Dear design office,

We make pneumatic components and sell them through dealers to builders of assembly and packaging machines. They keep asking for a short rodless air cylinder that shifts two stations at once: two guided carriages on one barrel, 200 mm apart between centres, both moving the same 65 mm. We expect to sell about 1,000 a year.

At 6 bar it must push with 267 N. The supply is filtered air at 2 to 7.6 bar from a valve outside the unit. Empty, the carriages should reach 2 m/s. Each must carry 750 N at up to 0.35 m/s with the cylinder lying level, and users will bolt their tooling to the top or to the side of a carriage. The carriages must hold their spacing within 1 mm without tooling to tie them together. They should slow down by themselves at both ends, and the user should be able to adjust this by hand.

The unit is held by its ends only. It may be 520 mm long, 60 mm wide and 75 mm high, and weigh 2.5 kg.

Dealers stock brackets for our existing series, so these faces are fixed:
- each end face: four M4 threads on a 33 mm square
- air: a G1/8 port at each end
- top of each carriage: eight M4 threads, at 100 and 50 mm pitch along and 13 mm across
- side of each carriage: the same pitches along, 45 mm across
- barrel: slots for our 6.5 mm cylinder switches

The machines stand in dusty shops with chips and cardboard fluff, at 0 to 60 °C. Dealers' fitters must be able to take up play and change worn guide parts with hand tools while the unit stays bolted in the machine.

Regards,
Product management

---

**What the loads come to**

At 6 bar a 20 mm bore gives 314 mm² × 0.6 MPa = 188 N, which is too little. A 25 mm bore gives 491 × 0.6 = 295 N and leaves 28 N for seal friction above the 267 N asked. At 7.6 bar the piston pushes with 373 N, and I size the force path for that.

The harder case is the payload: 1,500 N in all, dragged along by 267 N. Guide friction therefore decides as much as guide strength.

**Getting the force out of the bore**

A magnetic coupling would need no slot. But its round tube lets a carriage roll, so a separate rail would have to be added along the whole length. I choose a slotted barrel, whose outside can then be the rail.

A yoke reaches through the 4 mm slot with a neck 3 mm thick and 56 mm long. At 373 N the neck sees 373 / (3 × 56) = 2.2 MPa of shear.

The slot weakens the barrel, which now bends open under pressure. Its weakest wall is 4.2 mm, between the bore and a corner of the side switch slot. At 7.6 bar the bending there is about 180 N mm per mm of length, so 180 / (4.2² / 6) = 61 MPa. That is well under the 170 MPa yield of 6063-T6, but says nothing about fatigue.

**Two carriages, one push**

A plate outside could tie the carriages together, but it would take room that the users' tooling needs. Instead each yoke carries a nylon piston end on its outer side, and an 8 mm aluminium rod runs from yoke to yoke through two inner ones. Only the outer pistons hold pressure. The rod is 160 mm long between its pins and buckles at π² × 70,000 × 201 / 160² = 5.4 kN.

The length follows: 100 mm from each end face to the nearest carriage centre, 200 mm between centres and 65 mm of stroke make 465 mm.

**A guide on one side**

A saddle over the top would need a jaw on each side of the barrel. With jaws 11.3 mm thick over a 43.4 mm opening it would be 66 mm wide, against 60 allowed. I turn it on its side: a C-shaped guide grips the top and bottom faces from behind. The unit is then 53 mm wide and 66.5 mm high, and the back of the C offers the side mounting face.

Acetal bars in the guide run in 90° grooves, 14 mm behind the slot's centreline. A centred 750 N puts 530 N on each flank. Over 130 × 2.7 mm that is 1.5 MPa, or 0.5 MPa m/s at 0.35 m/s. The two carriages press on the flanks with 2 × √2 × 750 = 2,120 N. At a greased friction of 0.08, which is still to be measured, they drag 170 N.

The upper bars carry the load and lie on solid metal. The lower ones rest on a 1.5 mm steel strip that four set screws press up, so taking up play does not move the yoke. Two M4 screws bolt yoke to guide. At 2.5 N m they clamp with about 6,200 N, which holds some 1,250 N by friction, against √(750² + 373²) = 838 N from a load on the yoke and the thrust.

**Closing the slot around a moving neck**

A bought polyurethane band snaps into the slot from inside. Its flat shoulders sit under the narrower throat, so pressure cannot wedge it through. Under each yoke it dips 6.4 mm to let the neck pass, and ramps on the piston ends lay it back.

Outside, a stainless strip 8 × 0.15 mm keeps dirt out, and two magnet strips hold it down. It rises 3.2 mm through a tunnel in each yoke, over an acetal slide that bends it to a 70 mm radius: 200,000 × 0.15 / 140 = 214 MPa. Each end cover has a shoe that pushes chips out of the strip's bed and an oiled felt behind it. A sponge cord seals round the yoke's foot.

**Stopping at the ends**

For the last 20 mm a tube on the cap enters a lip seal in the piston. The trapped air escapes past a needle that the user sets with a screwdriver. It can be screwed right out under pressure, so the cap must get a stop for it. A 2 mm rubber bumper takes the rest. I estimate 2 J for the cushion against 6 bar, 3 J behind a heavy, slow load, and 0.5 J more for the bumper. The empty carriages, about 0.85 kg, bring ½ × 0.85 × 2² = 1.7 J.

**Caps that also mount the unit**

The 33 mm square is also the best place for the screws that hold the cap. Rather than crowd in two sets, I give each cap screw a long head with an M4 thread inside, and that is the customer's mounting thread. Both caps are the same piece turned end for end, so their side ports face opposite ways.

**Making a thousand a year**

- **Extruded:** barrel, yoke and guide have long constant sections, and this volume carries the dies. The barrel leaves the die with its slot bridged and is slit afterwards, when the mouths of its switch slots are milled too. It needs hard anodising for the seals and bars.
- **Moulded:** piston ends, seals, covers, slides and bars are small and come in twos to eights. The piston ends' grooves are turned, which removes the parting line from the seal's seat. The inner ones also have their tongue cut off and are bored for the rod.
- **Milled or turned:** caps, clamp blocks, cap screws, cushion tubes, needles and the rod between the yokes. Two caps a unit hardly justify a casting die.
- **Cut flat:** shims and pressure strips by laser; bumpers and felts on a steel-rule die. The cover strip is cropped from slit coil.
- **Bought:** sealing band, magnets, wear rings, O-rings, sponge cord, pins, screws and grease nipples.

There is no wiring. Magnets in the piston ends work the user's own switches, and the only hoses are the two air lines.

**Assembly and service**

Each carriage's yoke, outer piston and covers are finished first, while a driver still reaches both ends. The inner pistons are pinned on the rod and the rod in both yokes, both bands are threaded through, and the whole train slides into the barrel. The guides go on from the ends and are bolted to the yokes. The caps follow, then the band pins and clamps.

For service, a bar slides out along its groove once its locating screws are out. Each is 65 mm long. There are 69 mm between the carriages, and up to 79.5 mm of free barrel beside a cap.

**Check against the brief**

- **Size:** met as drawn; 465 × 53 × 66.5 mm. 55 mm of length, 7 mm of width and 8.5 mm of height are left for rollers, tracks and shock absorbers. Whether these fit, with the end faces clear for brackets, is still to be drawn.
- **Mass:** met by estimate as drawn, 2.27 kg; to be weighed. That leaves 0.23 kg for what rollers, tracks and shock absorbers add, and whether they keep to it is still to be worked out.
- **267 N at 6 bar:** 295 N before seal friction; to be tested.
- **2 to 7.6 bar:** the barrel stays under its yield at 7.6, but its fatigue life, which hard anodising shortens, is to be worked out; the sealing band and the seals are to be tested there. At 2 bar the piston gives only 98 N, so a full load stalls on its 170 N of drag; rollers must cut that, and the buyer has yet to say what must move there.
- **2 m/s empty:** to be tested.
- **750 N a carriage:** met only with the load centred over the bars. Centred on the top threads it rolls the guide, and the drag rises to about 290 N; hung on the side face, to about 320 N. Both stall at 6 bar, so there the load can only be held at rest. Missed for those positions. Rollers on steel tracks must replace the bars: at a friction of 0.01, to be measured, the 320 N fall to 40 N. Their size and seals have to be worked out.
- **0.35 m/s with that load:** the drive misses it at 6 bar, and the bars are not shown to allow it: dry acetal stands about 0.1 MPa m/s against their 0.5, so their greased limit is to be worked out unless rollers replace them. The 97 N left over accelerate 150 kg at 0.65 m/s², which gives about 0.24 m/s before the cushion begins. At 7.6 bar, 338 N give about 0.32 m/s. With rollers, 267 − 40 = 227 N give about 0.37 m/s at 6 bar, too little above 0.35 to rely on before their friction is measured.
- **Soft, adjustable stops:** met by estimate for empty carriages at 6 bar; at 7.6 bar to be tested. Missed at full load: 150 kg at 0.35 m/s brings 9.2 J. As drawn, above about 0.2 m/s the machine needs its own shock absorbers; each cap must get an adjustable one, sized for 9.2 J plus the air's push.
- **Spacing within 1 mm:** not shown yet. A rod that ended in the inner pistons would need four pinned joints. With 0.2 mm of play each they allow 0.8 mm from end to end, which leaves 0.2 mm for the nylon between them to give and swell. From 0 to 60 °C its 58 mm grow 58 × 60 × 0.00008 = 0.28 mm. So the rod runs through the inner piston ends and is pinned in the yokes itself. That leaves 0.4 mm in two joints and, in aluminium from centre to centre, 200 × 60 × 0.000023 = 0.28 mm of growth, 0.68 mm in all. The other 0.32 mm must cover hole tolerances, still to be worked out. Each guide can shift 0.5 mm on its screws, so the guides must be gauged when bolted on.
- **Mounting faces, ports and switch slots:** met as drawn. With its top face below the guide's top edge, the yoke would force a step into any tooling wider than its own 20 mm; it therefore stands 0.5 mm above the guide. The caps close the ends of the switch slots, and a switch that cannot enter through the 5.2 mm mouth would have to go in before the cap. So at one end the mouths are milled to the full 6.5 mm over 36 mm, which lets in a switch up to 32 mm long.
- **Held by its ends:** met by estimate in bending, open in twist. With a carriage at its stroke end and both end faces bolted rigidly, the nearer face takes 750 × (100 × 365² + 300 × 165²) / 465² = 74,500 N mm. That puts 74,500 / (2 × 37.5) = 990 N on each upper mounting screw, against the 4 kN that it is tightened to. Loads on the side faces add a twist of 750 × 32 × 530 / 465 = 27,400 N mm; whether the screws' friction holds it is to be worked out.
- **Dust and 0 to 60 °C:** to be tested.
- **Service in place:** met with the bars, where the fitter can reach the screws above and below the guide. Wide tooling on top covers the upper ones and the grease nipple; the buyer must say whether it may come off. Rollers and tracks must be as easy to adjust and change there.
- **1,000 a year:** the processes suit it; not costed.

Two cautions remain, the first for trial units and the second for the manual. The bars must stay greased, because above a friction of 267 / 2,120 = 0.126 even a centred full load stalls. And a carriage stops 14.5 mm from the clamp block, a gap that the machine has to guard.

**Not yet fit for 1,500 N**

The model that follows has neither the rollers and their tracks, nor the shock absorbers, nor the needles' stops yet. They hold up its release.

design.py (build123d, millimetres) builds the pieces and their assembly, and ends with product, the parts list, where each made piece names the folder of its shop programs. Its other words: bodies: what moves as one, the first standing still; joins: how the copies of a body hold; joints: a tree, each at 0 in the pose drawn; holds_by: the pair that keeps a setting, or hand, or load; flexible: thin and springy; stops: copies that meet at the end of a range; order: each copy with the way it comes from, and how far; show: about six seconds of the product at work; stands: false if it is held, hung or bolted down; mounted: what a wall, door or bench holds; comes_out: pulls right out; bends: pressed aside as the other moves; in_place: wound, tied or threaded where it sits; carries: the load of its use; yearly: how many are made in a year; spec: the ratings, loads, sizes and flows of such a product; drives: what moves each axis; tools: tool points with their payload. Part 1 of 2:

FILE: design.py
"""Rodless band cylinder, 25 mm bore: a tandem with two side-guided carriages.

x runs along the barrel, y across it, z up. Pieces that share the barrel's section
are drawn with z = 0 on its underside; pieces in the bore are drawn about its axis.
"""
import functools
import math

from build123d import *


# ---- Main sizes
BORE = 25
SQUARE, CORNER_R = 42, 2
AXIS_Z = 25.5  # the bore lies level with the ports
STROKE = 65
TANDEM = 200  # between carriage centres
DEAD_LENGTH = 100  # end face to carriage centre at the end of the stroke
POSE = 22  # travel from the near end
CAP = 20
LENGTH = 2 * DEAD_LENGTH + TANDEM + STROKE
BARREL = LENGTH - 2 * CAP
MID = SQUARE / 2
CENTRES = [DEAD_LENGTH + POSE, DEAD_LENGTH + POSE + TANDEM]

# ---- Shop sizes
LEAD = 0.3  # lead-in of holes and threads, and broken edges
EDGE_R = 0.4  # corners of extrusions
DRAFT = 1
DRILL_POINT = 140
REAM = 0.2  # what a drill leaves for the reamer
SLIP, MOULD_SLIP = 0.1, 0.2  # play of a pin in the second piece that it passes, machined or moulded
M_MAIN, M_BAND, M_SMALL = 4, 3, 2.5  # mounting and guide screws; band screws; screws of clamps and covers
PITCH = {2.5: 0.45, 3: 0.5, 4: 0.7}
MAIN_CORE, MAIN_CLEAR = M_MAIN - PITCH[M_MAIN], 4.5
SMALL_CORE, SMALL_CLEAR, SMALL_SEAT_D = M_SMALL - PITCH[M_SMALL], 2.9, 5.2

# ---- Barrel
VEE_AT, VEE_DEPTH = 14, 2.5  # from the middle of each face
RECESS_Z, RECESS_W, RECESS_DEPTH = 27.5, 5, 1.5
SENSOR_Z, SENSOR_MOUTH, SENSOR_DEPTH = 17.5, 5.2, 5
SENSOR_W, SENSOR_LIP = 6.5, 1.2  # T-slots for 6.5 mm cylinder switches
SENSOR_OPEN = 36  # at the near end their mouths are milled to full width, and let a switch in with the caps on
DUCT_Y, DUCT_Z, DUCT_D = 8.5, 8.5, 5  # passages for single-end porting, blanked by the caps
SCREW_SQUARE = 33  # mounting face of the series: 4 x M4 on a 33 mm square
BARREL_THREAD, BORE_LEAD = 12, 0.9
SEAT_W, SEAT_STEP, THROAT_W = 7.6, 0.2, 4  # the band's seat, with a step for its lips, and the throat
FLANK_W, FLANK_ANGLE, SHOULDER_W, SHOULDER_Z = 6.2, 35, 6, 39  # the lips seal on the flanks; flat shoulders keep the band from wedging through the throat
THROAT_Z, RELEASE_Z, RELEASE = 39.2, 39.5, 30  # above the throat the slot flares, and lets the barbs slide out
BED_W, BED_Z = 8.6, 41  # bed of the cover strip
TAPE_W, TAPE_T = 1.5, 1  # a magnet strip on each side of the slot holds the cover strip down
LEDGE_Z = BED_Z - TAPE_T
SEAT_Z = AXIS_Z + math.sqrt(BORE**2 - SEAT_W**2) / 2
CORNERS = [(y * SCREW_SQUARE / 2, MID + z * SCREW_SQUARE / 2) for y in (-1, 1) for z in (-1, 1)]

# ---- Bands; a ramp is where it begins and ends
STRIP_W, STRIP_T = 8, 0.15
STRIP_RISE, STRIP_RAMP, STRIP_BEND = 3.2, (35.5, 50.5), 70  # its way through a yoke, at 210 MPa of bending
STRIP_END, STRIP_END_RAMP = 1, (18.5, 27.5)  # its end climbs onto the shim
ANCHOR_X, PULL_HOLE = 12.3, 3.2  # under the clamp's window: the band's pin, and the hole by which a hook draws the strip taut
BAND_DROP, BAND_RAMP, BAND_BEND = 6.4, (30, 52), 15  # its way under a yoke
BAND_TOP, BAND_CROWN_W, BAND_END = 40.8, 3.6, 2.6
BAND_NECK_W, BAND_BARB_W, BAND_BARB, BAND_OVER = 3.8, 4.5, 0.15, 0.2  # its barbs have passed the throat before its flanks seat
BAND_GROOVE_W, BAND_GROOVE_Z, BAND_GROOVE_R = 2.4, 39.4, 0.6  # parts its head into two legs that fold; the web under it spans the throat
BAND_PIN_D, BAND_PIN, BAND_PIN_TOP = 3, 8, 40.4

# ---- End cap; its places count from the end face
PORT_X = 8.5
PORT_D, PORT_PITCH, PORT_CORE, PORT_THREAD, PORT_DEPTH = 9.728, 0.907, 8.8, 8, 9.6  # G1/8 to ISO 228
SPARE_PORT_Y, SPARE_THREAD, SPARE_DEPTH = -6, 9.7, 11.2  # plugged port in the underside
PLUG, PLUG_KEY = 8, 5  # R1/8 to DIN 906
PASSAGE_D, RISER_D = 5.5, 4
BLEED_Y, BLEED_Z, BLEED_D = 2.5, 17.3, 2.5
BLEED_SLOT_W, BLEED_SLOT_L, BLEED_SLOT = 3, 1.3, 0.9  # leads out from under the bumper
SNOUT_D, SNOUT, SNOUT_LEAD = 24.8, 6, 0.5
SNOUT_RING, SNOUT_GROOVE_D, SNOUT_GROOVE_W, SNOUT_GROOVE_AT = (21, 2), 21.8, 2.7, 1.6
DAM_Z, DAM = 39, 2
CHANNEL_Z, CHANNEL_END, CHANNEL_R = 37.7, 22, 1.6  # this floor squeezes the band's lips
SLEEVE_D, SLEEVE_SEAT_D, SLEEVE_SINK, SLEEVE_LEAD = 7, 7.3, 0.3, 0.4  # head of a cap screw, which carries the M4 mounting thread
SLEEVE, SLEEVE_SHANK, SLEEVE_TIP = 14.5, 15, 0.5
SLEEVE_PLAIN, SLEEVE_R = 3, 0.2  # the thread runs out in a full shank, which yields at 6.5 kN; a mounting screw pulls 4 kN
SLEEVE_THREAD, SLEEVE_DRILL, SLEEVE_KEY, SLEEVE_SOCKET = 9.5, 11.5, 4.02, 2.8  # takes a 4 mm hexagon key

# ---- Cushion
SPIGOT_SEAT_D, SPIGOT_PRESS, SPIGOT_SEAT = 8, 0.04, 9
SPIGOT_D, SPIGOT_BORE, SPIGOT_OUT = 7, 5, 27  # cushions the last 20 mm
SPIGOT_NOSE, SPIGOT_TAPER = 2, 0.5
BUMPER_D, BUMPER, COLLAR_D, COLLAR = 19, 2, 9.5, 0.8  # the spigot's collar keeps the bumper on the snout
NEEDLE_Z, NEEDLE_BORE, NEEDLE_SINK = 15, 7, 1.5
NEEDLE_BORE_DEPTH, NEEDLE_TAP_DEPTH, NEEDLE_SEAT_D = 7.5, 16.8, 2  # the seat lies in the cap's middle plane
NEEDLE_M, NEEDLE_PITCH, NEEDLE_THREAD_END, NEEDLE_THREAD_LEAD = 5, 0.5, 13, 0.4
NEEDLE_HEAD_D, NEEDLE_HEAD, NEEDLE_SLOT_W, NEEDLE_SLOT = 6.9, 4.5, 1, 1.2
NEEDLE_RING, NEEDLE_GROOVE_D, NEEDLE_GROOVE_W, NEEDLE_GROOVE_AT = (5, 1), 5.4, 1.4, 2.1  # unscrewed too far, it hisses with six turns still in
NEEDLE_RELIEF_D, NEEDLE_RELIEF = 4.2, 1.4
NEEDLE_STEM_D, NEEDLE_TIP_D, NEEDLE_TAPER = 3, 1.2, 15
NEEDLE_OPEN = 1.5  # turns from its seat as set
NEEDLE_TURNS = (NEEDLE_SINK + NEEDLE_THREAD_END - NEEDLE_BORE_DEPTH) / NEEDLE_PITCH + 1  # from there until it is out
NEEDLE_RUN = 0.5 / math.tan(math.radians(NEEDLE_TAPER))  # length of the point for each mm of diameter
NEEDLE = round(MID - NEEDLE_SINK - NEEDLE_OPEN * NEEDLE_PITCH + (NEEDLE_SEAT_D - NEEDLE_TIP_D) * NEEDLE_RUN, 2)
NEEDLE_CONE = round(NEEDLE - (NEEDLE_STEM_D - NEEDLE_TIP_D) * NEEDLE_RUN, 2)

# ---- Band clamp; its places count from the cap's end face
CLAMP_L, CLAMP_W, CLAMP_H, CLAMP_R = 18, 24, 8, 0.6
CLAMP_SCREW_X, CLAMP_SCREW_Y, CLAMP_DOWEL = 9, 8.5, (16.5, -8.5)
CLAMP_SEAT, CLAMP_THREAD, CLAMP_SCREW = 2.9, 6, 10
DOWEL_D, DOWEL, DOWEL_IN = 2.5, 8, 4  # a spring pin
WINDOW_X, WINDOW_L, WINDOW_W = 11, 6.5, 7.5
WINDOW_R = 1.1  # the cutter's round corners
BAND_SCREW_X, BAND_SCREW = 5, 5  # at 0.3 N m it holds the strip on the shim with 150 N
MOUTH_H, MOUTH_L, MOUTH_R = 1.2, 4, 2
STRIP_WAY = 0.4  # the strip slides under the block until its screw is tight
ARCH_W, ARCH_H, ARCH_L = 4, 5, 3.5
SHIM_L, SHIM_W, SHIM_T, SHIM_R = 6.5, 11.6, 1.5, 1.6  # bridges the channel on two ledges of the cap, and squeezes the band by a fixed 0.6
SHIM_PLAY = 0.3

# ---- Yoke
CARRIAGE, COVER = 131, 8
YOKE = CARRIAGE - 2 * COVER
YOKE_W, YOKE_TOP, YOKE_UNDER = 20, 54.5, 42.4  # its top stands 0.5 above the guide, for flat tooling
LOAD_X, YOKE_LOAD_W = (-50, -25, 25, 50), 13  # mounting faces of the series: M4 at 100 and 50 mm pitch
YOKE_THREAD, YOKE_DRILL = 7, 8.1
CROSS_X, CROSS_Z = 35, 49
LINE_Z, LINE_DEPTH = 49.7, 0.3  # fine groove along the near side
TUNNEL_Z, TUNNEL_SIDE, RAMP_SLOT_AT = 43.9, 45.1, 0.4  # the strip's way
KEEL_W, KEEL_Z, KEEL_WALL, TUNNEL_TOP = 6.2, 43.2, 1.2, 46.3  # its floor takes the slide, its roof the covers' tenons; it stays under the cross holes
SLIDE_W, SLIDE_STOP, SLIDE_TIP, SLIDE_HOOK = 6, 29.8, 41, 1
KEY_H, KEY_OUT, KEY_LEAD, KEY_PLAY = 6, 0.8, (3, 0.5), 0.1  # a key along the far side sets the yoke's height on its guide
NECK_W, FORK = 3, 56
FORK_D, FORK_W, FORK_GAP, FORK_ROOF, FORK_FOOT, FORK_R = 24, 16, 9.8, 9, -6.5, 1  # about the bore's axis
ROOF_LEAD, ROOF_LEAD_ANGLE, ROOF_LEAD_AT = 1.5, 30, 1  # leads the band under the fork's roof
PIN_D, PINS_X = 4, (8, 20)
COUPLING_SCREW, COUPLING_THREAD = 30, 11.5
WASHER_BORE, WASHER_D, WASHER = 4.3, 8, 0.5

# ---- End cover and wiper
COVER_W, COVER_DRAFT = 19.7, 0.6
COVER_SCREW_W, COVER_SCREW_Z = 13, 49.4
COVER_SEAT, COVER_SCREW, COVER_THREAD, COVER_DRILL = 3.3, 8, 4, 4.7
COVER_WALL, COVER_BOSS, POCKET_R = 1.8, 1.2, 0.6
WIPER_D, WIPER_FRONT_Z, WIPER_BEND, WIPER_RAMP = 1.5, 44.2, 1.5, (0.9, 5.5)
REBATE_Z = 43.05  # squeezes the sponge wiper onto the barrel by 30 %
REBATE_HOOK = 20  # the roof of the yoke's rebate falls toward its mouth, and wedges the wiper in
SHOE_W, SHOE_GAP = 7.8, 0.4  # the cover's shoe pushes chips out of the strip's bed
TENON_W, TENON, TENON_LEAD, COVER_CLEAR = 6, 3, 0.4, 2.7
FELT_W, FELT_T, FELT_TONGUE, FELT_ROOF = 14.4, 3, 8.6, 44.8  # wipes strip and barrel, and lays the strip down
FELT_SEAT, FELT_SQUEEZE, FELT_BITE = 2.8, 0.4, 0.1

# ---- Piston, about the bore's axis and from the carriage's centre
PISTON_D, PISTON_LEAD = 24.2, 0.4  # only its wear ring and its seal touch the bore
PISTON_FACE = DEAD_LENGTH - CAP - SNOUT - BUMPER
PISTON_STOCK = 0.3  # the grooves are turned, which takes the parting line off the seal's seat
GROOVE_D, GROOVE_X, GROOVE_W, NOSE_D, NOSE_LEAD = 17, 61, 6, 21, 1
RING_D, RING_X, RING_W, RING_T, RING_PLAY, RING_GAP = 21.8, 54, 5, 1.5, 0.2, 1.5  # leaves the nylon room to swell in damp air and at 80 C
VENT_W, VENT = 2.5, 0.8  # a slot across the face lets the air past the bumper at the start of a stroke
FLANK_DRAFT = 3  # of the faces that stand square to the axis
TONGUE_W, TONGUE_H, TONGUE_START, TONGUE_WALL = 9.3, 10, 0.6, 2  # between its tip and the link's there is room for what is left of its gate
RAMP_PLAY, CROWN_W, CROWN = 0.1, 9, 1.2  # the ramp is crowned, and carries the band by its middle with the lips clear
RIB, BAYS, BAY_FLOOR, BAY_R, RING_LEDGE = 2.5, 3, -9.6, 0.8, 1.1
BAY = (RING_X - FORK / 2 - RIB) / BAYS - RIB
CUSHION_D, CUSHION_FLOOR, TUBE_D = 8.8, 38, 12.4
CUSHION_MOUTH_D, CUSHION_SEAT_D, CUSHION_SEAT, CUSHION_GROOVE_W = 10.6, 12.5, 5.7, 3.2
MAGNET_D, MAGNET = 6, 6  # its poles lie along the barrel, as cylinder switches need
CRUSH_RIBS, CRUSH_W, CRUSH, CRUSH_LEAD = 4, 0.8, 0.25, 1  # grip the magnet; the barrel's wall keeps it captive
MAGNET_X, MAGNET_Y, MAGNET_Z = FORK / 2 + RIB + BAY / 2, (RIB + MAGNET_D + MOULD_SLIP) / 2, -6.3
SEAL_W, SEAL_HEEL, CUSHION_SEAL_W, CUSHION_SEAL_HEEL = 5.5, 2.4, 2.7, 1.6
CUSHION_SEAL_D, LUGS, LUG_D, LUG_T, LUG_ANGLE = 11.5, 6, 12.2, 0.9, 20  # the cushion seal floats in its groove, centred by its lugs
LINK_D, LINK_EDGE, LINK_PIN_X, LINK_PIN_D, LINK_PIN = 8, 0.5, 49, 2.5, 12
LINK_PLAY = 0.2  # of the piston pins in the link, which floats in the yokes' forks
INNER_START = FORK / 2 + 0.5  # here the inner piston ends lose their tongue
LINK = TANDEM - 2 * TONGUE_START

# ---- Guide carriage, about the barrel's middle
GUIDE_H, GUIDE_BACK, GUIDE_GAP = 66, 32, 0.7
GUIDE_LOAD_H, GUIDE_WEB = 45, 8  # mounting face of the series: M4 x 8 at 45 mm across
RELIEF_W, RELIEF_H, RELIEF_Z, RELIEF_R = 5, 5.3, 22.15, 1.8
HOLLOW_H, HOLLOW_Y, HOLLOW_R = 28, 26, 3
CROSS_GROOVE_W, CROSS_GROOVE = 8.5, 1.2
BAR_W, BAR_BACK = 5, 23.4
BAR_TIP, BAR_PLAY, BAR_GAP = 0.5, 0.05, 1  # two bars in line in each jaw; grease runs along under their tips
BAR_SLOT_W, BAR_SLOT_FLOOR = 5.1, 25.5  # the slots are milled to width; the upper bars carry the load, and lie on solid metal
NIPPLE_X, NIPPLE, NIPPLE_SINK, NIPPLE_BORE = -59.5, 6, 0.5, 1.2
BAR_HOLES_X = (*LOAD_X[2:], -NIPPLE_X)  # they take the locating screws' points, and hold grease
LOCATOR, DOG_D, DOG, LOCATOR_BACK = 10, 2.5, 2.2, 0.1
PRESSURE_W, PRESSURE_T, PRESSURE_L, PRESSURE_R = 4.8, 1.5, 114.5, 1  # a gib under the lower bars, between their locating screws
ADJUSTER, ADJUSTERS_X = 6, (-45, -15, 15, 45)  # take out the play from below, and leave the yoke's height alone
LIFT = (GUIDE_H - SQUARE) / 2  # the barrel's underside over the lowest edge

BASE = (Align.CENTER, Align.CENTER, Align.MIN)
HANG = (Align.CENTER, Align.CENTER, Align.MAX)


def point_of(d):
    """How far a drill's point runs ahead of its full diameter."""
    return d / 2 / math.tan(math.radians(DRILL_POINT / 2))


def lean(length, degrees):
    return length * math.tan(math.radians(degrees))


def outline(points, plane=Plane.XY):
    """A closed sketch through the points."""
    with BuildSketch(plane) as sketch:
        with BuildLine():
            Polyline(*points, close=True)
        make_face()
    return sketch.sketch


def both_sides(half):
    """An outline from its right half."""
    return [*half, *[(-u, v) for u, v in reversed(half) if u]]


def hole(*steps, lead=LEAD, flat=False):
    """The room of a stepped hole down -z; each step is (diameter, depth)."""
    points, top = [(0, 0), (steps[0][0] / 2 + lead, 0)], lead
    for d, depth in steps:
        points += [(d / 2, -top), (d / 2, -depth)] if top else [(d / 2, -depth)]
        top = depth
    points.append((0, -top - (0 if flat else point_of(steps[-1][0]))))
    with BuildPart() as room:
        revolve(outline(points, Plane.XZ), Axis.Z)
    return room.part


def tapped(m, thread):
    """A blind metric thread, drilled two pitches deeper."""
    return hole((m, thread), (m - PITCH[m], thread + 2 * PITCH[m]))


def facing(at, normal):
    """The place of a hole, screw or pin on the face with that outward normal."""
    return Location(Plane(origin=at, z_dir=normal))


# ---------------------------------------------------------------- Barrel and bands
def seat_side(play=0):
    """One side of the band's seat: step, flank, shoulder and the throat's lead-in. The band has play beside its shoulders."""
    lip, flank, step = SEAT_W / 2, FLANK_W / 2 - play, SEAT_Z + SEAT_STEP
    return [(lip, SEAT_Z), (lip, step), (flank, step + lean(lip - flank, FLANK_ANGLE)), (SHOULDER_W / 2 - play, SHOULDER_Z),
            (THROAT_W / 2 + THROAT_Z - SHOULDER_Z, SHOULDER_Z), (THROAT_W / 2, THROAT_Z)]


def barrel_section(slit=True):
    """The extrusion leaves the die with its slot bridged, and is slit afterwards."""
    vee = [(MID, -VEE_DEPTH), (MID, VEE_DEPTH), (MID - VEE_DEPTH, 0)]
    sensor = both_sides([(SENSOR_MOUTH / 2, 0), (SENSOR_MOUTH / 2, SENSOR_LIP), (SENSOR_W / 2, SENSOR_LIP), (SENSOR_W / 2, SENSOR_DEPTH)])
    seat = both_sides(seat_side())
    slot = both_sides([(THROAT_W / 2, THROAT_Z), (THROAT_W / 2, RELEASE_Z), (THROAT_W / 2 + lean(LEDGE_Z - RELEASE_Z, RELEASE), LEDGE_Z), (BED_W / 2, LEDGE_Z), (BED_W / 2, BED_Z)])
    with BuildSketch() as section:
        with Locations((0, MID)):
            RectangleRounded(SQUARE, SQUARE, CORNER_R)
            with PolarLocations(0, 4), Locations((0, -VEE_AT), (0, VEE_AT)):
                add(outline(vee), mode=Mode.SUBTRACT)
        with Locations((-MID, RECESS_Z), (MID, RECESS_Z)):
            Rectangle(2 * RECESS_DEPTH, RECESS_W, mode=Mode.SUBTRACT)
        with Locations(Location((0, 0)), Location((MID, SENSOR_Z), 90), Location((-MID, SENSOR_Z), -90)):
            add(outline(sensor), mode=Mode.SUBTRACT)
        reach = {v: sorted((abs(v.X), abs(v.Y - MID))) for v in section.vertices()}
        fillet([v for v, (along, out) in reach.items() if math.isclose(out, MID) and along < MID - CORNER_R - EDGE_R], EDGE_R)
        with Locations((0, SQUARE)):
            Rectangle(BED_W, 2 * (SQUARE - BED_Z), mode=Mode.SUBTRACT)
        with Locations((0, AXIS_Z)):
            Circle(BORE / 2, mode=Mode.SUBTRACT)
        add(outline(seat), mode=Mode.SUBTRACT)
        if slit:
            add(outline(slot), mode=Mode.SUBTRACT)
        with Locations((-DUCT_Y, DUCT_Z), (DUCT_Y, DUCT_Z)):
            Circle(DUCT_D / 2, mode=Mode.SUBTRACT)
        with Locations(*CORNERS):
            Circle(MAIN_CORE / 2, mode=Mode.SUBTRACT)
    return section.sketch


def make_barrel():
    with BuildPart() as barrel:
        extrude(Plane.YZ * barrel_section(), BARREL, dir=(1, 0, 0))
        for x, out in ((0, -1), (BARREL, 1)):
            with Locations(*[facing((x, y, z), (out, 0, 0)) for y, z in CORNERS]):
                add(hole((M_MAIN, BARREL_THREAD), flat=True), mode=Mode.SUBTRACT)
            with Locations(facing((x, 0, AXIS_Z), (out, 0, 0))):  # lead-in for the seals
                Cone(BORE / 2 - BORE_LEAD, BORE / 2 + BORE_LEAD, 2 * BORE_LEAD, align=HANG, mode=Mode.SUBTRACT)
        # Mouths of the switch slots
        for at, out in (((0, 0, 0), (0, 0, -1)), ((0, -MID, SENSOR_Z), (0, -1, 0)), ((0, MID, SENSOR_Z), (0, 1, 0))):
            with BuildSketch(Plane(origin=at, x_dir=(1, 0, 0), z_dir=out)):
                SlotOverall(2 * SENSOR_OPEN, SENSOR_W)
            extrude(amount=-2 * SENSOR_LIP, mode=Mode.SUBTRACT)
    return barrel.part


def band_way(z, step, ramp, start):
    """The corners of a band's way from cap to cap: its start, a step aside at each yoke, and the start mirrored."""
    points = list(start)
    for centre in CENTRES:
        points += [(centre - ramp[1], z), (centre - ramp[0], z + step), (centre + ramp[0], z + step), (centre + ramp[1], z)]
    return [*points, *[(LENGTH - x, high) for x, high in reversed(start)]]


def make_sealing_band():
    """Straight when free; drawn as it dips under the yokes. Its foot completes the bore; its barbs are ramped both ways, and fold in to pass the throat."""
    neck, barb = (RELEASE_Z + BAND_OVER + (w - THROAT_W) / 2 / lean(1, RELEASE) for w in (BAND_NECK_W, BAND_BARB_W))
    half = [*seat_side(SLIP), (BAND_NECK_W / 2, THROAT_Z + SLIP),
            (BAND_NECK_W / 2, neck), (BAND_BARB_W / 2, barb), (BAND_BARB_W / 2, barb + BAND_BARB), (BAND_CROWN_W / 2, BAND_TOP)]
    with BuildPart() as band:
        with BuildLine(Plane.XZ) as way:
            FilletPolyline(*band_way(SEAT_Z, -BAND_DROP, BAND_RAMP, [(BAND_END, SEAT_Z)]), radius=BAND_BEND)
        with BuildSketch(Plane.YZ.offset(BAND_END)):
            add(outline(both_sides(half)))
            with Locations((0, AXIS_Z)):
                Circle(BORE / 2, mode=Mode.SUBTRACT)
            with Locations((0, BAND_TOP)):
                RectangleRounded(BAND_GROOVE_W, 2 * (BAND_TOP - BAND_GROOVE_Z), BAND_GROOVE_R, mode=Mode.SUBTRACT)
        sweep(path=way.wire())
        # Punched for its pins once it is drawn straight
        with Locations((ANCHOR_X, 0, SQUARE), (LENGTH - ANCHOR_X, 0, SQUARE)):
            Hole(BAND_PIN_D / 2)
    return band.part


def strip_way():
    z, clamped = BED_Z + STRIP_T / 2, SQUARE + STRIP_T / 2
    return band_way(z, STRIP_RISE, STRIP_RAMP, [(STRIP_END, clamped), (STRIP_END_RAMP[0], clamped), (STRIP_END_RAMP[1], z)])


def make_cover_strip():
    """Slit coil with rounded edges, rolled hard and so magnetic. Flat when free; drawn as it lies through the yokes."""
    with BuildPart() as strip:
        with BuildLine(Plane.XZ) as way:
            FilletPolyline(*strip_way(), radius=STRIP_BEND)
        with BuildSketch(Plane.YZ.offset(STRIP_END)):
            with Locations((0, strip_way()[0][1])):
                Rectangle(STRIP_W, STRIP_T)
        sweep(path=way.wire())
        with Locations((ANCHOR_X, 0, SQUARE), (LENGTH - ANCHOR_X, 0, SQUARE)):
            Hole(PULL_HOLE / 2)
    return strip.part


# ---------------------------------------------------------------- End cap and its fittings
def make_end_cap():
    face, groove, r, root = CAP + SNOUT, CAP + SNOUT_GROOVE_AT, SNOUT_D / 2, SNOUT_GROOVE_D / 2
    snout = [(CAP, 0), (CAP, r), (groove, r), (groove, root), (groove + SNOUT_GROOVE_W, root), (groove + SNOUT_GROOVE_W, r), (face - SNOUT_LEAD, r), (face, r - SNOUT_LEAD), (face, 0)]
    with BuildPart() as cap:
        with BuildSketch(Plane.YZ):
            with Locations((0, MID)):
                RectangleRounded(SQUARE, SQUARE, CORNER_R)
        extrude(amount=CAP)
        chamfer(cap.edges().filter_by(Axis.X, reverse=True), LEAD)
        revolve(outline(snout, Plane.XY.offset(AXIS_Z)), Axis((0, 0, AXIS_Z), (1, 0, 0)))
        # Seats of the cap screws
        with Locations(*[facing((0, y, z), (-1, 0, 0)) for y, z in CORNERS]):
            add(hole((SLEEVE_SEAT_D, SLEEVE + SLEEVE_SINK), (MAIN_CLEAR, CAP), lead=0, flat=True), mode=Mode.SUBTRACT)
        # Main air way: side port, cross passage, seat of the spigot
        with Locations(facing((PORT_X, -MID, AXIS_Z), (0, -1, 0))):
            add(hole((PORT_D, PORT_THREAD), (PORT_CORE, PORT_DEPTH), flat=True), mode=Mode.SUBTRACT)
            add(hole((PASSAGE_D, MID + 1), lead=0), mode=Mode.SUBTRACT)
        with Locations(facing((face, 0, AXIS_Z), (1, 0, 0))):
            add(hole((SPIGOT_SEAT_D, SPIGOT_SEAT - 0.5), (SPIGOT_SEAT_D - REAM, SPIGOT_SEAT), (PASSAGE_D, face - PORT_X + 1)), mode=Mode.SUBTRACT)
        # Spare port, and its riser to the cross passage
        with Locations(facing((PORT_X, SPARE_PORT_Y, 0), (0, 0, -1))):
            add(hole((PORT_D, SPARE_THREAD), (PORT_CORE, SPARE_DEPTH), flat=True), mode=Mode.SUBTRACT)
            add(hole((RISER_D, AXIS_Z), lead=0), mode=Mode.SUBTRACT)
        # Cushion way: bleed hole, needle chamber, and the seat that opens into the riser
        with Locations(facing((face, BLEED_Y, BLEED_Z), (1, 0, 0))):
            add(hole((BLEED_D, face - PORT_X), lead=0), mode=Mode.SUBTRACT)
        with BuildSketch(Plane.YZ.offset(face)):
            with Locations((BLEED_Y, BLEED_Z - BLEED_SLOT_L / 2)):
                SlotCenterToCenter(BLEED_SLOT_L, BLEED_SLOT_W, rotation=90)
        extrude(amount=-BLEED_SLOT, mode=Mode.SUBTRACT)
        with Locations(facing((PORT_X, MID, NEEDLE_Z), (0, 1, 0))):
            add(hole((NEEDLE_BORE, NEEDLE_BORE_DEPTH - 0.5), (NEEDLE_BORE - REAM, NEEDLE_BORE_DEPTH), (NEEDLE_M, NEEDLE_TAP_DEPTH),
                     (NEEDLE_M - NEEDLE_PITCH, MID), (NEEDLE_SEAT_D, MID - SPARE_PORT_Y - 1)), mode=Mode.SUBTRACT)
        # Channel for the band ends
        with BuildSketch(Plane.XY.offset(DAM_Z)):
            Rectangle(CAP, BED_W, align=(Align.MIN, Align.CENTER))
        extrude(amount=SQUARE - DAM_Z, mode=Mode.SUBTRACT)
        with BuildSketch(Plane.XY.offset(CHANNEL_Z)):
            with Locations((DAM, 0)):
                RectangleRounded(CHANNEL_END - DAM, BED_W, CHANNEL_R, align=(Align.MIN, Align.CENTER))
        extrude(amount=SQUARE - CHANNEL_Z, mode=Mode.SUBTRACT)
        # Ledges of the shim, and the hole of the band's pin
        with BuildSketch(Plane.XY.offset(SQUARE)):
            with Locations((BAND_SCREW_X, 0)):
                RectangleRounded(SHIM_L + SHIM_PLAY, SHIM_W + SHIM_PLAY, SHIM_R)
        extrude(amount=-SHIM_T, mode=Mode.SUBTRACT)
        with Locations((ANCHOR_X, 0, CHANNEL_Z)):
            add(hole((BAND_PIN_D, CHANNEL_Z - BAND_PIN_TOP + BAND_PIN)), mode=Mode.SUBTRACT)
        # Screws and dowel of the clamp block
        with Locations((CLAMP_SCREW_X, -CLAMP_SCREW_Y, SQUARE), (CLAMP_SCREW_X, CLAMP_SCREW_Y, SQUARE)):
            add(tapped(M_SMALL, CLAMP_THREAD), mode=Mode.SUBTRACT)
        with Locations((*CLAMP_DOWEL, SQUARE)):
            add(hole((DOWEL_D, DOWEL_IN)), mode=Mode.SUBTRACT)
    return cap.part


def make_cap_screw():
    """Holds the cap, and offers the mounting thread in its head; z = 0 is under the head."""
    r, head = M_MAIN / 2, SLEEVE_D / 2
    profile = [(0, -SLEEVE_SHANK), (r - SLEEVE_TIP, -SLEEVE_SHANK), (r, SLEEVE_TIP - SLEEVE_SHANK), (r, 0), (head, 0), (head, SLEEVE - LEAD), (head - LEAD, SLEEVE), (0, SLEEVE)]
    with BuildPart() as screw:
        revolve(outline(profile, Plane.XZ), Axis.Z)
        fillet(screw.edges().filter_by(GeomType.CIRCLE).filter_by_position(Axis.Z, 0, 0).sort_by(SortBy.RADIUS)[0], SLEEVE_R)
        with Locations((0, 0, SLEEVE)):
            add(hole((M_MAIN, SLEEVE_THREAD), (MAIN_CORE, SLEEVE_DRILL), lead=SLEEVE_LEAD), mode=Mode.SUBTRACT)
        with BuildSketch(Plane.XY.offset(SLEEVE)):
            RegularPolygon(SLEEVE_KEY / 2, 6, major_radius=False)
        extrude(amount=-SLEEVE_SOCKET, mode=Mode.SUBTRACT)
    return screw.part


def make_cushion_spigot():
    """z = 0 is the snout's face."""
    r, seat, collar, inside = (d / 2 for d in (SPIGOT_D, SPIGOT_SEAT_D + SPIGOT_PRESS, COLLAR_D, SPIGOT_BORE))
    profile = [(inside, -SPIGOT_SEAT), (seat - LEAD, -SPIGOT_SEAT), (seat, 1 - SPIGOT_SEAT), (seat, BUMPER), (collar, BUMPER), (collar, BUMPER + COLLAR),
               (r, BUMPER + COLLAR), (r, SPIGOT_OUT - SPIGOT_NOSE), (r - SPIGOT_TAPER, SPIGOT_OUT), (inside, SPIGOT_OUT)]
    with BuildPart() as spigot:
        revolve(outline(profile, Plane.XZ), Axis.Z)
    return spigot.part


def make_bumper():
    """Takes what the cushion leaves, on the solid rim of the piston's face."""
    with BuildPart() as bumper:
        Cylinder(BUMPER_D / 2, BUMPER, align=BASE)
        Hole(SPIGOT_SEAT_D / 2)
    return bumper.part


def make_cushion_needle():
    """z = 0 is the top of its head."""
    head, root, neck, thread, stem = (d / 2 for d in (NEEDLE_HEAD_D, NEEDLE_GROOVE_D, NEEDLE_RELIEF_D, NEEDLE_M, NEEDLE_STEM_D))
    groove, relief = NEEDLE_GROOVE_AT + NEEDLE_GROOVE_W, NEEDLE_HEAD + NEEDLE_RELIEF
    profile = [(0, 0), (head - LEAD, 0), (head, LEAD), (head, NEEDLE_GROOVE_AT), (root, NEEDLE_GROOVE_AT), (root, groove), (head, groove),
               (head, NEEDLE_HEAD - LEAD), (head - LEAD, NEEDLE_HEAD), (neck, NEEDLE_HEAD), (neck, relief), (thread, relief),
               (thread, NEEDLE_THREAD_END - NEEDLE_THREAD_LEAD), (thread - NEEDLE_THREAD_LEAD, NEEDLE_THREAD_END), (stem, NEEDLE_THREAD_END),
               (stem, NEEDLE_CONE), (NEEDLE_TIP_D / 2, NEEDLE), (0, NEEDLE)]
    with BuildPart() as needle:
        revolve(outline([(r, -depth) for r, depth in profile], Plane.XZ), Axis.Z)
        Box(2 * NEEDLE_HEAD_D, NEEDLE_SLOT_W, NEEDLE_SLOT, align=HANG, mode=Mode.SUBTRACT)
    return needle.part


def make_clamp_block():
    """x = 0 is the cap's end face, z = 0 the cap's top."""
    with BuildPart() as block:
        with BuildSketch():
            with Locations((CAP - CLAMP_L / 2, 0)):
                RectangleRounded(CLAMP_L, CLAMP_W, CLAMP_R)
        extrude(amount=CLAMP_H)
        chamfer(block.faces().sort_by(Axis.Z)[-1].edges(), LEAD)
        with BuildSketch(Plane.XY.offset(CLAMP_H)):
            with Locations((WINDOW_X, 0)):
                RectangleRounded(WINDOW_L, WINDOW_W, WINDOW_R)
        extrude(amount=-CLAMP_H, mode=Mode.SUBTRACT)
        # The strip's way, with a mouth and an arch where it comes in
        Box(2 * CAP, BED_W, STRIP_WAY, align=BASE, mode=Mode.SUBTRACT)
        with BuildSketch():
            with Locations((CAP, 0)):
                RectangleRounded(2 * MOUTH_L, BED_W, MOUTH_R)
        extrude(amount=MOUTH_H, mode=Mode.SUBTRACT)
        with BuildSketch(Plane.YZ.offset(CAP)):
            SlotOverall(2 * ARCH_H, ARCH_W, rotation=90)
        extrude(amount=ARCH_W / 2 - ARCH_L, mode=Mode.SUBTRACT)
        with Locations((CAP - ARCH_L + ARCH_W / 2, 0, 0)):
            Cylinder(ARCH_W / 2, ARCH_H - ARCH_W / 2, align=BASE, mode=Mode.SUBTRACT)
            with Locations((0, 0, ARCH_H - ARCH_W / 2)):
                Sphere(ARCH_W / 2, rotation=(0, 90, 0), mode=Mode.SUBTRACT)
        # Fixing screws, band screw and dowel
        with Locations((CLAMP_SCREW_X, -CLAMP_SCREW_Y, CLAMP_H), (CLAMP_SCREW_X, CLAMP_SCREW_Y, CLAMP_H)):
            CounterBoreHole(SMALL_CLEAR / 2, SMALL_SEAT_D / 2, CLAMP_SEAT)
        with Locations((BAND_SCREW_X, 0, CLAMP_H)):
            Hole(M_BAND / 2)
        with Locations(facing((*CLAMP_DOWEL, 0), (0, 0, -1))):
            add(hole((SMALL_CLEAR, CLAMP_H)), mode=Mode.SUBTRACT)
    return block.part


def make_clamp_shim():
    with BuildPart() as shim:
        with BuildSketch():
            RectangleRounded(SHIM_L, SHIM_W, SHIM_R)
        extrude(amount=SHIM_T)
    return shim.part


# ---------------------------------------------------------------- Yoke and piston
def yoke_section(stock=0):
    """Head with the strip's tunnel, neck through the slot, and the fork that the band passes. The extrusion has stock on its key."""
    side, rebate, hook = YOKE_W / 2, YOKE_W / 2 - WIPER_D, lean(WIPER_D / 2, REBATE_HOOK)
    head = [(KEEL_W / 2 + EDGE_R, KEEL_Z - KEEL_WALL), (KEEL_W / 2 + 2 * EDGE_R, YOKE_UNDER), (rebate, YOKE_UNDER), (rebate, REBATE_Z + hook), (side, REBATE_Z - hook),
            (side, LINE_Z - LINE_DEPTH), (side - LINE_DEPTH, LINE_Z), (side, LINE_Z + LINE_DEPTH), (side, YOKE_TOP - EDGE_R), (side - EDGE_R, YOKE_TOP)]
    tunnel = [(KEEL_W / 2, KEEL_Z), (KEEL_W / 2, TUNNEL_Z), (BED_W / 2, TUNNEL_Z), (BED_W / 2, TUNNEL_SIDE), (KEEL_W / 2, TUNNEL_SIDE + EDGE_R), (KEEL_W / 2, TUNNEL_TOP)]
    with BuildSketch() as section:
        with Locations((0, AXIS_Z)):
            Circle(FORK_D / 2)
        with Locations((0, AXIS_Z + FORK_FOOT)):
            Rectangle(FORK_W, FORK_D, align=(Align.CENTER, Align.MIN), mode=Mode.INTERSECT)
        with Locations((0, AXIS_Z)):
            Rectangle(NECK_W, YOKE_UNDER - AXIS_Z, align=(Align.CENTER, Align.MIN))
        with Locations((0, AXIS_Z + FORK_ROOF)):
            RectangleRounded(FORK_GAP, FORK_D, FORK_R, align=(Align.CENTER, Align.MAX), mode=Mode.SUBTRACT)
        fillet([v for v in section.vertices() if v.Y < AXIS_Z], EDGE_R)
        add(outline(both_sides(head)))
        with Locations((side, CROSS_Z)):
            Rectangle(2 * KEY_OUT, KEY_H + 2 * stock)
        add(outline(both_sides(tunnel)), mode=Mode.SUBTRACT)
    return section.sketch


def make_yoke():
    with BuildPart() as yoke:
        extrude(Plane.YZ * yoke_section(), YOKE / 2, both=True)
        # Neck and fork are cut back, and the tunnel is opened for the strip's ramps
        with Locations(*[(s * (FORK + YOKE) / 2, 0, 0) for s in (-1, 1)]):
            Box(YOKE, YOKE_W, YOKE_UNDER, align=BASE, mode=Mode.SUBTRACT)
        with BuildSketch(Plane.XY.offset(YOKE_UNDER)):
            with Locations(*[(s * ((FORK + YOKE) / 2 + RAMP_SLOT_AT), 0) for s in (-1, 1)]):
                SlotOverall(YOKE, BED_W)
        extrude(amount=TUNNEL_Z - YOKE_UNDER, mode=Mode.SUBTRACT)
        # Lead-in for the band at both ends of the fork's roof
        with BuildSketch(Plane.XY.offset(AXIS_Z + FORK_ROOF)):
            with Locations(*[(s * (FORK / 2 + ROOF_LEAD_AT), 0) for s in (-1, 1)]):
                SlotCenterToCenter(NECK_W, 2 * (ROOF_LEAD + ROOF_LEAD_AT), rotation=90)
        extrude(amount=lean(ROOF_LEAD + ROOF_LEAD_AT / 2, ROOF_LEAD_ANGLE), taper=90 - ROOF_LEAD_ANGLE, mode=Mode.SUBTRACT)
        # Lead-in at the key's four corners
        with BuildSketch(Plane.XZ.offset(-YOKE_W / 2)):
            for s, t in ((1, 1), (1, -1), (-1, 1), (-1, -1)):
                x, z = s * YOKE / 2, CROSS_Z + t * KEY_H / 2
                add(outline([(x, z), (x - s * KEY_LEAD[0], z), (x, z - t * KEY_LEAD[1])][::s * t]))
        extrude(amount=KEY_OUT, dir=(0, 1, 0), mode=Mode.SUBTRACT)
        # Load threads, cross holes, pin holes and the covers' threads
        with Locations(*[(x, s * YOKE_LOAD_W / 2, YOKE_TOP) for x in LOAD_X for s in (-1, 1)]):
            add(hole((M_MAIN, YOKE_THREAD), (MAIN_CORE, YOKE_DRILL)), mode=Mode.SUBTRACT)
        with Locations(*[facing((x, -YOKE_W / 2, CROSS_Z), (0, -1, 0)) for x in (-CROSS_X, 0, CROSS_X)]):
            add(hole((MAIN_CLEAR, YOKE_W + KEY_OUT)), mode=Mode.SUBTRACT)
        with Locations(*[facing((s * x, FORK_W / 2, AXIS_Z), (0, 1, 0)) for x in PINS_X for s in (-1, 1)]):
            add(hole((PIN_D, FORK_W)), mode=Mode.SUBTRACT)
        with Locations(*[facing((s * YOKE / 2, t * COVER_SCREW_W / 2, COVER_SCREW_Z), (s, 0, 0)) for s in (-1, 1) for t in (-1, 1)]):
            add(hole((M_SMALL, COVER_THREAD), (SMALL_CORE, COVER_DRILL), flat=True), mode=Mode.SUBTRACT)
    return yoke.part


def make_strip_slide():
    """Carries the cover strip through the yoke, clear of the metal; its ends are curved to the strip's bend, and hook over the tunnel's floor."""
    top, under, r = BED_Z + STRIP_RISE, KEEL_Z - SLIDE_HOOK, STRIP_BEND - STRIP_T / 2
    crest = STRIP_RAMP[0] - STRIP_BEND * math.tan(math.atan2(STRIP_RISE, STRIP_RAMP[1] - STRIP_RAMP[0]) / 2)
    tip = (SLIDE_TIP, top - r + math.sqrt(r**2 - (SLIDE_TIP - crest) ** 2))
    with BuildPart() as slide:
        with BuildSketch(Plane.XZ):
            with BuildLine():
                Polyline(tip, (SLIDE_TIP, under), (SLIDE_STOP, under), (SLIDE_STOP, KEEL_Z), (0, KEEL_Z))
                TangentArc((crest, top), tip, tangent=(1, 0))
                Line((0, top), (crest, top))
                mirror(about=Plane.YZ)
            make_face()
        extrude(amount=SLIDE_W / 2, both=True)
    return slide.part


def ramp_z(x):
    """Height of the shoulders beside the crown of the band's ramp on a piston end."""
    return BORE / 2 - RAMP_PLAY - CROWN - BAND_DROP * (BAND_RAMP[1] - x) / (BAND_RAMP[1] - BAND_RAMP[0])


def band_room():
    """What lies above the ramp."""
    start, shoulder = FORK / 2 - 1, lean(BORE / 2 - CROWN_W / 2, FLANK_DRAFT)
    z, way = ramp_z(start), Vector(RING_X - start, 0, ramp_z(RING_X) - ramp_z(start))
    with BuildPart() as room:
        with BuildSketch(Plane.YZ.offset(start)):
            with BuildLine():
                ThreePointArc((-CROWN_W / 2, z), (0, z + CROWN), (CROWN_W / 2, z))
                Polyline((CROWN_W / 2, z), (BORE / 2, z - shoulder), (BORE / 2, BORE), (-BORE / 2, BORE), (-BORE / 2, z - shoulder), (-CROWN_W / 2, z))
            make_face()
        extrude(amount=way.length, dir=way.normalized())
    return room.part


def cushion_room():
    """The cushion bore and its mouth, with their draft."""
    seat, bore, mouth = PISTON_FACE - CUSHION_SEAT, CUSHION_D / 2, CUSHION_MOUTH_D / 2
    with BuildPart() as room:
        revolve(outline([(CUSHION_FLOOR, 0), (CUSHION_FLOOR, bore - lean(seat - CUSHION_FLOOR, 0.55)), (seat - LEAD, bore), (seat, bore + LEAD),
                         (seat, mouth - lean(CUSHION_SEAT, 0.6)), (PISTON_FACE - LEAD, mouth), (PISTON_FACE, mouth + LEAD), (PISTON_FACE, 0)]), Axis.X)
    return room.part


def piston_bays():
    """The pockets that core a piston end out from one side, leaving ribs, a middle web and the cushion tube."""
    boss = PIN_D / 2 + TONGUE_WALL
    spans = [(TONGUE_START + TONGUE_WALL / 2, PINS_X[0] - boss), (PINS_X[0] + boss, PINS_X[1] - boss), (PINS_X[1] + boss, FORK / 2 - LEAD)]
    with BuildSketch(Plane.XZ.offset(RIB / 2)) as bays:
        for k in range(BAYS):
            x = FORK / 2 + RIB + k * (BAY + RIB)
            floor = MAGNET_Z + MAGNET_D / 2 + RIB if x < MAGNET_X < x + BAY else BAY_FLOOR
            add(outline([(x, floor), (x + BAY, floor), (x + BAY, ramp_z(x + BAY) - TONGUE_WALL), (x, ramp_z(x) - TONGUE_WALL)]))
        with Locations((RING_X + (RING_W + RING_PLAY) / 2, 0)):
            Rectangle(RING_W + RING_PLAY - 2 * RING_LEDGE, RING_D - 2 * TONGUE_WALL)
        for start, end in spans:
            with Locations(((start + end) / 2, 0)):
                Rectangle(end - start, TONGUE_H - 2 * TONGUE_WALL)
        fillet(bays.vertices(), BAY_R)
    with BuildPart() as pockets:
        for bay in bays.sketch.faces():
            extrude(bay, PISTON_D / 2, dir=(0, -1, 0), taper=-DRAFT)
        fillet(pockets.edges().group_by(Axis.Y)[-1], POCKET_R)
        with BuildSketch(Plane.YZ.offset(CUSHION_FLOOR - RIB / 2)):
            Circle(TUBE_D / 2)
        extrude(amount=GROOVE_X - CUSHION_FLOOR, mode=Mode.SUBTRACT)
    return pockets.part


def magnet_pocket():
    """A cradle about x that opens toward +y, with crush ribs that taper off toward its mouth."""
    r, crest = (MAGNET_D + MOULD_SLIP) / 2, (MAGNET_D - CRUSH) / 2
    with BuildPart() as rib:
        extrude(outline([(crest, -r), (r + LEAD, -r), (r + LEAD, r + CRUSH_LEAD / 2), (crest, r - 2 * CRUSH_LEAD)]), CRUSH_W / 2, both=True)
    with BuildPart() as pocket:
        Cylinder(r, MAGNET + MOULD_SLIP, rotation=(0, 90, 0))
        with BuildSketch(Plane.XZ):
            Rectangle(MAGNET + MOULD_SLIP, 2 * r)
        extrude(amount=PISTON_D / 2, dir=(0, 1, 0), taper=-0.6)
        with Locations(*[Rot(0, 360 * k / CRUSH_RIBS, 0) for k in range(CRUSH_RIBS)]):
            add(rib.part, mode=Mode.SUBTRACT)
    return pocket.part


def piston_tongue():
    """It floats in the yoke's fork, so that the guide puts no side load on the piston."""
    with BuildPart() as tongue:
        with BuildSketch(Plane.XZ):
            with Locations((TONGUE_START, 0)):
                RectangleRounded((FORK + RIB) / 2, TONGUE_H - 3 * RAMP_PLAY, POCKET_R, align=(Align.MIN, Align.CENTER))
        extrude(amount=TONGUE_W / 2, both=True, taper=DRAFT)
        for side in (0, -1):
            chamfer(tongue.faces().sort_by(Axis.Y)[side].edges(), LEAD)
    return tongue.part


def piston_grooves():
    """Start, width and root diameter of the grooves of wear ring and seal."""
    return [(RING_X, RING_W + RING_PLAY, RING_D), (GROOVE_X, GROOVE_W, GROOVE_D)]


@functools.cache
def piston_moulding():
    """Moulded in halves that part on y = 0, with a slide for the face and the cushion bore, and with stock in its grooves."""
    r, rim, start = PISTON_D / 2, NOSE_D / 2, FORK / 2
    back = start + lean(r - FORK_GAP / 2, FLANK_DRAFT)
    body = [(start - lean(FORK_GAP / 2, FLANK_DRAFT), 0), (back, r - PISTON_LEAD), (back + PISTON_LEAD, r)]
    for (x, width, d), land in zip(piston_grooves(), (r, rim)):
        near, far, root = x + PISTON_STOCK, x + width - PISTON_STOCK, d / 2 + PISTON_STOCK
        body += [(near - lean(r - root, FLANK_DRAFT), r), (near, root), (far, root), (far + lean(land - root, FLANK_DRAFT), land)]
    body += [(PISTON_FACE - NOSE_LEAD, rim), (PISTON_FACE, rim - NOSE_LEAD), (PISTON_FACE, 0)]
    ramp, tongue, bays, pocket, room = band_room(), piston_tongue(), piston_bays(), magnet_pocket(), cushion_room()
    with BuildPart() as end:
        revolve(outline(body), Axis.X)
        add(ramp, mode=Mode.SUBTRACT)
        add(tongue)
        add(bays, mode=Mode.SUBTRACT)
        mirror(bays, Plane.XZ, mode=Mode.SUBTRACT)
        with Locations(*[Location((MAGNET_X, s * MAGNET_Y, MAGNET_Z), (0, 0, turn)) for s, turn in ((1, 0), (-1, 180))]):
            add(pocket, mode=Mode.SUBTRACT)
        with Locations(*[facing((x, 0, 0), (0, 1, 0)) for x in PINS_X]):
            Hole((PIN_D + MOULD_SLIP) / 2)
        with BuildSketch(Plane.XZ):
            with Locations((PISTON_FACE, 0)):
                RectangleRounded(2 * VENT, VENT_W, LEAD)
        extrude(amount=r, both=True, mode=Mode.SUBTRACT)
        add(room, mode=Mode.SUBTRACT)
    return end.part


@functools.cache
def piston_turned():
    """The moulding with its grooves turned in one chucking."""
    moulding = piston_moulding()
    with BuildPart() as end:
        add(moulding)
        for x, width, d in piston_grooves():
            revolve(outline([(x, d / 2), (x + width, d / 2), (x + width, BORE), (x, BORE)]), Axis.X, mode=Mode.SUBTRACT)
    return end.part


def make_piston_end():
    """With a groove for the cushion seal, 2.5 behind the face."""
    with BuildPart() as end:
        add(piston_turned())
        with Locations(facing((PISTON_FACE - CUSHION_SEAT, 0, 0), (1, 0, 0))):
            Cylinder(CUSHION_SEAT_D / 2, CUSHION_GROOVE_W, align=BASE, mode=Mode.SUBTRACT)
    return end.part


def make_inner_piston_end():
    """The same moulding with its tongue cut off, bored for the link and drilled for the link's pin. The bore vents the room between the pistons: the inner seals hold no air, and only press the band home."""
    with BuildPart() as end:
        add(piston_turned())
        Box(INNER_START, 2 * BORE, 2 * BORE, align=(Align.MIN, Align.CENTER, Align.CENTER), mode=Mode.SUBTRACT)
        with Locations(facing((INNER_START, 0, 0), (-1, 0, 0))):
            add(hole((LINK_D + SLIP, CUSHION_FLOOR + 1 - INNER_START), flat=True), mode=Mode.SUBTRACT)
        with Locations(*[facing((LINK_PIN_X, s * TUBE_D / 2, 0), (0, s, 0)) for s in (-1, 1)]):
            add(hole((LINK_PIN_D + MOULD_SLIP, TUBE_D / 2), flat=True), mode=Mode.SUBTRACT)
    return end.part


def piston_seal_profile():
    """A U-cup as moulded, its lips standing into the bore and the groove; z = 0 is its heel."""
    inside, outside = GROOVE_D / 2, BORE / 2
    return [(inside + 0.1, 0), (outside - 0.5, 0), (outside - 0.2, LEAD), (outside - 0.15, SEAL_HEEL), (outside + 0.45, SEAL_W - 1.3),
            (outside + 0.2, SEAL_W - 0.6), (outside - 0.5, SEAL_W - 0.6), (outside - 1.6, SEAL_HEEL),
            (inside + 1.6, SEAL_HEEL), (inside + 1.1, SEAL_W), (inside, SEAL_W), (inside - 0.25, SEAL_W - 0.6), (inside + 0.05, SEAL_HEEL)]


def make_piston_seal():
    """Round, since the band's foot completes the bore and the wear ring presses it home."""
    with BuildPart() as seal:
        with BuildSketch(Plane.XZ) as profile:
            add(outline(piston_seal_profile()))
            fillet(profile.vertices().filter_by(lambda v: math.isclose(v.Y, SEAL_HEEL)).sort_by(Axis.X)[1:3], EDGE_R)
        revolve(axis=Axis.Z)
    return seal.part


def cushion_seal_profile():
    """Cushion pressure closes its lip on the spigot, and its heel on the groove's rear wall; z = 0 is the heel's face."""
    inside, outside = SPIGOT_D / 2, CUSHION_SEAL_D / 2
    return [(inside + 0.3, 0), (outside, 0), (outside, CUSHION_SEAL_HEEL), (inside + 0.9, CUSHION_SEAL_HEEL),
            (inside + 0.45, CUSHION_SEAL_W), (inside, CUSHION_SEAL_W), (inside - 0.25, CUSHION_SEAL_W - 0.5)]


def make_cushion_seal():
    """A check valve, drawn shut: on reversal the supply lifts it onto its lugs, and flows round its heel and between them to the whole piston face."""
    heel, outside, inside = CUSHION_SEAL_D / 2, LUG_D / 2, LUG_D / 2 - LUG_T
    with BuildPart() as lug:
        revolve(outline([(inside, 0), (heel, 0), (outside, outside - heel), (outside, CUSHION_SEAL_W), (inside, CUSHION_SEAL_W)], Plane.XZ), Axis.Z, LUG_ANGLE)
    with BuildPart() as seal:
        revolve(outline(cushion_seal_profile(), Plane.XZ), Axis.Z)
        with PolarLocations(0, LUGS, (360 / LUGS - LUG_ANGLE) / 2):
            add(lug.part)
    return seal.part


def make_piston_link():
    """Ties yoke to yoke, through the inner piston ends."""
    with BuildPart() as link:
        Cylinder(LINK_D / 2, LINK)
        chamfer(link.edges().filter_by(GeomType.CIRCLE), LINK_EDGE)
        for x, d in ((LINK_PIN_X, LINK_PIN_D), *[(x, PIN_D + LINK_PLAY) for x in PINS_X]):
            with Locations(*[facing((0, s * LINK_D / 2, t * (TANDEM / 2 - x)), (0, s, 0)) for s in (-1, 1) for t in (-1, 1)]):
                add(hole((d, LINK_D / 2), flat=True), mode=Mode.SUBTRACT)
    return link.part

def cover_pocket():
    """Cores the cover out from behind: the felt's seat, a pocket behind it, and one between the screws."""
    narrow, low = (COVER_SCREW_W - SMALL_SEAT_D) / 2 - COVER_BOSS, TUNNEL_TOP + POCKET_R
    with BuildPart() as pocket:
        with BuildSketch(Plane.YZ):
            with Locations((0, FELT_ROOF)):
                RectangleRounded(FELT_W + MOULD_SLIP, 2 * (FELT_ROOF - BED_Z), EDGE_R, align=(Align.CENTER, Align.MAX))
        extrude(amount=FELT_SEAT, taper=DRAFT)
        with BuildSketch(Plane.YZ):
            with Locations((0, FELT_ROOF - MOULD_SLIP)):
                RectangleRounded(FELT_W - 2 * COVER_BOSS, COVER_BOSS, EDGE_R, align=(Align.CENTER, Align.MAX))
        extrude(amount=COVER - WIPER_D - COVER_WALL, taper=DRAFT)
        with BuildSketch(Plane.YZ):
            with Locations((0, low)):
                RectangleRounded(2 * narrow, YOKE_TOP - COVER_WALL - low, POCKET_R, align=(Align.CENTER, Align.MIN))
        extrude(amount=COVER - COVER_WALL, taper=DRAFT)
        fillet(pocket.faces().sort_by(Axis.X)[-1].edges(), EDGE_R)
    return pocket.part


def make_end_cover():
    """x = 0 is the yoke's end face."""
    side, rebate = COVER_W / 2, YOKE_W / 2 - WIPER_D
    shoe, roof = BED_Z + STRIP_T + SHOE_GAP, WIPER_FRONT_Z + WIPER_D / 2
    face = [(SHOE_W / 2, shoe), (SHOE_W / 2, YOKE_UNDER), (side, YOKE_UNDER), (side, YOKE_TOP - EDGE_R), (side - EDGE_R, YOKE_TOP)]
    slope = [(0, shoe), (0, REBATE_Z), (WIPER_RAMP[0] - LEAD, REBATE_Z), (WIPER_RAMP[1], roof), (COVER, roof + lean(COVER - WIPER_RAMP[1], DRAFT)), (COVER, shoe)]
    with BuildPart() as cover:
        extrude(outline(both_sides(face), Plane.YZ), COVER, dir=(1, 0, 0), taper=COVER_DRAFT)
        chamfer(cover.faces().sort_by(Axis.X)[-1].edges().sort_by(Axis.Z)[-1], LEAD)
        # Way of the wiper ring: up each side and across the front
        for s in (-1, 1):
            extrude(outline(slope, Plane.XZ.offset(s * (rebate - SLIP))), 2 * WIPER_D, dir=(0, -s, 0), mode=Mode.SUBTRACT)
        with Locations((COVER, 0, WIPER_FRONT_Z)):
            Box(2 * WIPER_D, 2 * YOKE_W, WIPER_D, mode=Mode.SUBTRACT)
        add(cover_pocket(), mode=Mode.SUBTRACT)
        # The tenon centres the cover in the yoke's tunnel, and the felt holds it up against the roof
        with Locations((0, 0, FELT_ROOF)):
            Box(TENON, TENON_W, TUNNEL_TOP - SLIP / 2 - FELT_ROOF, align=(Align.MAX, Align.CENTER, Align.MIN))
        chamfer(cover.faces().sort_by(Axis.X)[0].edges(), TENON_LEAD)
        with Locations(*[facing((COVER, s * COVER_SCREW_W / 2, COVER_SCREW_Z), (1, 0, 0)) for s in (-1, 1)]):
            Cone(SMALL_SEAT_D / 2 - lean(COVER_SEAT, 2 * DRAFT), SMALL_SEAT_D / 2, COVER_SEAT, align=HANG, mode=Mode.SUBTRACT)
            Hole(COVER_CLEAR / 2)
    return cover.part


def felt_outline():
    """A tongue for the strip's bed, and shoulders for the barrel's top."""
    tongue, shoulder = BED_Z + STRIP_T - FELT_BITE, SQUARE - FELT_BITE
    return both_sides([(FELT_TONGUE / 2, tongue), (FELT_TONGUE / 2, shoulder), (FELT_W / 2, shoulder), (FELT_W / 2, FELT_ROOF + FELT_SQUEEZE)])


def make_strip_wiper():
    """Oiled felt, as cut; its seat squeezes it by 12 %. x = 0 is the yoke's end face."""
    with BuildPart() as felt:
        extrude(outline(felt_outline(), Plane.YZ), FELT_T, dir=(1, 0, 0))
    return felt.part


# ---------------------------------------------------------------- Guide
def guide_section(stock=0):
    """A C that grips the barrel's far side; z = 0 is the barrel's middle. The extrusion has stock in its slots."""
    front, opening = YOKE_W / 2, SQUARE + 2 * GUIDE_GAP
    with BuildSketch() as section:
        with Locations(((front + GUIDE_BACK) / 2, 0)):
            RectangleRounded(GUIDE_BACK - front, GUIDE_H, EDGE_R)
        Rectangle(opening, opening, mode=Mode.SUBTRACT)
        RectangleRounded(2 * HOLLOW_Y, HOLLOW_H, HOLLOW_R, mode=Mode.SUBTRACT)
        # Slots of the bars; the lower one has room for the gib and its adjustment
        with Locations((VEE_AT, (BAR_BACK - BAR_SLOT_FLOOR) / 2)):
            Rectangle(BAR_SLOT_W - 2 * stock, BAR_SLOT_FLOOR + BAR_BACK - 2 * stock, mode=Mode.SUBTRACT)
        # Run-outs for the load threads
        with Locations(*[(GUIDE_BACK - GUIDE_WEB - RELIEF_W / 2, s * RELIEF_Z) for s in (-1, 1)]):
            RectangleRounded(RELIEF_W, RELIEF_H, RELIEF_R, mode=Mode.SUBTRACT)
    return section.sketch


def make_guide_carriage():
    top, keyway = GUIDE_H / 2, KEY_OUT + KEY_PLAY
    with BuildPart() as guide:
        extrude(Plane.YZ * guide_section(), CARRIAGE / 2, both=True)
        with Locations((-CROSS_X, 0, top), (CROSS_X, 0, top)):
            Box(CROSS_GROOVE_W, 4 * GUIDE_BACK, CROSS_GROOVE, align=HANG, mode=Mode.SUBTRACT)
        with Locations((0, YOKE_W / 2, CROSS_Z - MID)):
            Box(CARRIAGE, 2 * keyway, KEY_H + KEY_PLAY, mode=Mode.SUBTRACT)
        # Load threads; nipple and locating screws above; adjusting and locating screws below; coupling threads
        with Locations(*[facing((x, GUIDE_BACK, s * GUIDE_LOAD_H / 2), (0, 1, 0)) for x in LOAD_X for s in (-1, 1)]):
            add(hole((M_MAIN, GUIDE_WEB + RELIEF_R), flat=True), mode=Mode.SUBTRACT)
        with Locations(*[(x, VEE_AT, top) for x in (NIPPLE_X, *LOAD_X)], *[facing((x, VEE_AT, -top), (0, 0, -1)) for x in (NIPPLE_X, *ADJUSTERS_X, -NIPPLE_X)]):
            add(hole((M_MAIN, LOCATOR), flat=True), mode=Mode.SUBTRACT)
        with Locations(*[facing((s * CROSS_X, YOKE_W / 2 + keyway, CROSS_Z - MID), (0, -1, 0)) for s in (-1, 1)]):
            add(tapped(M_MAIN, COUPLING_THREAD), mode=Mode.SUBTRACT)
    return guide.part
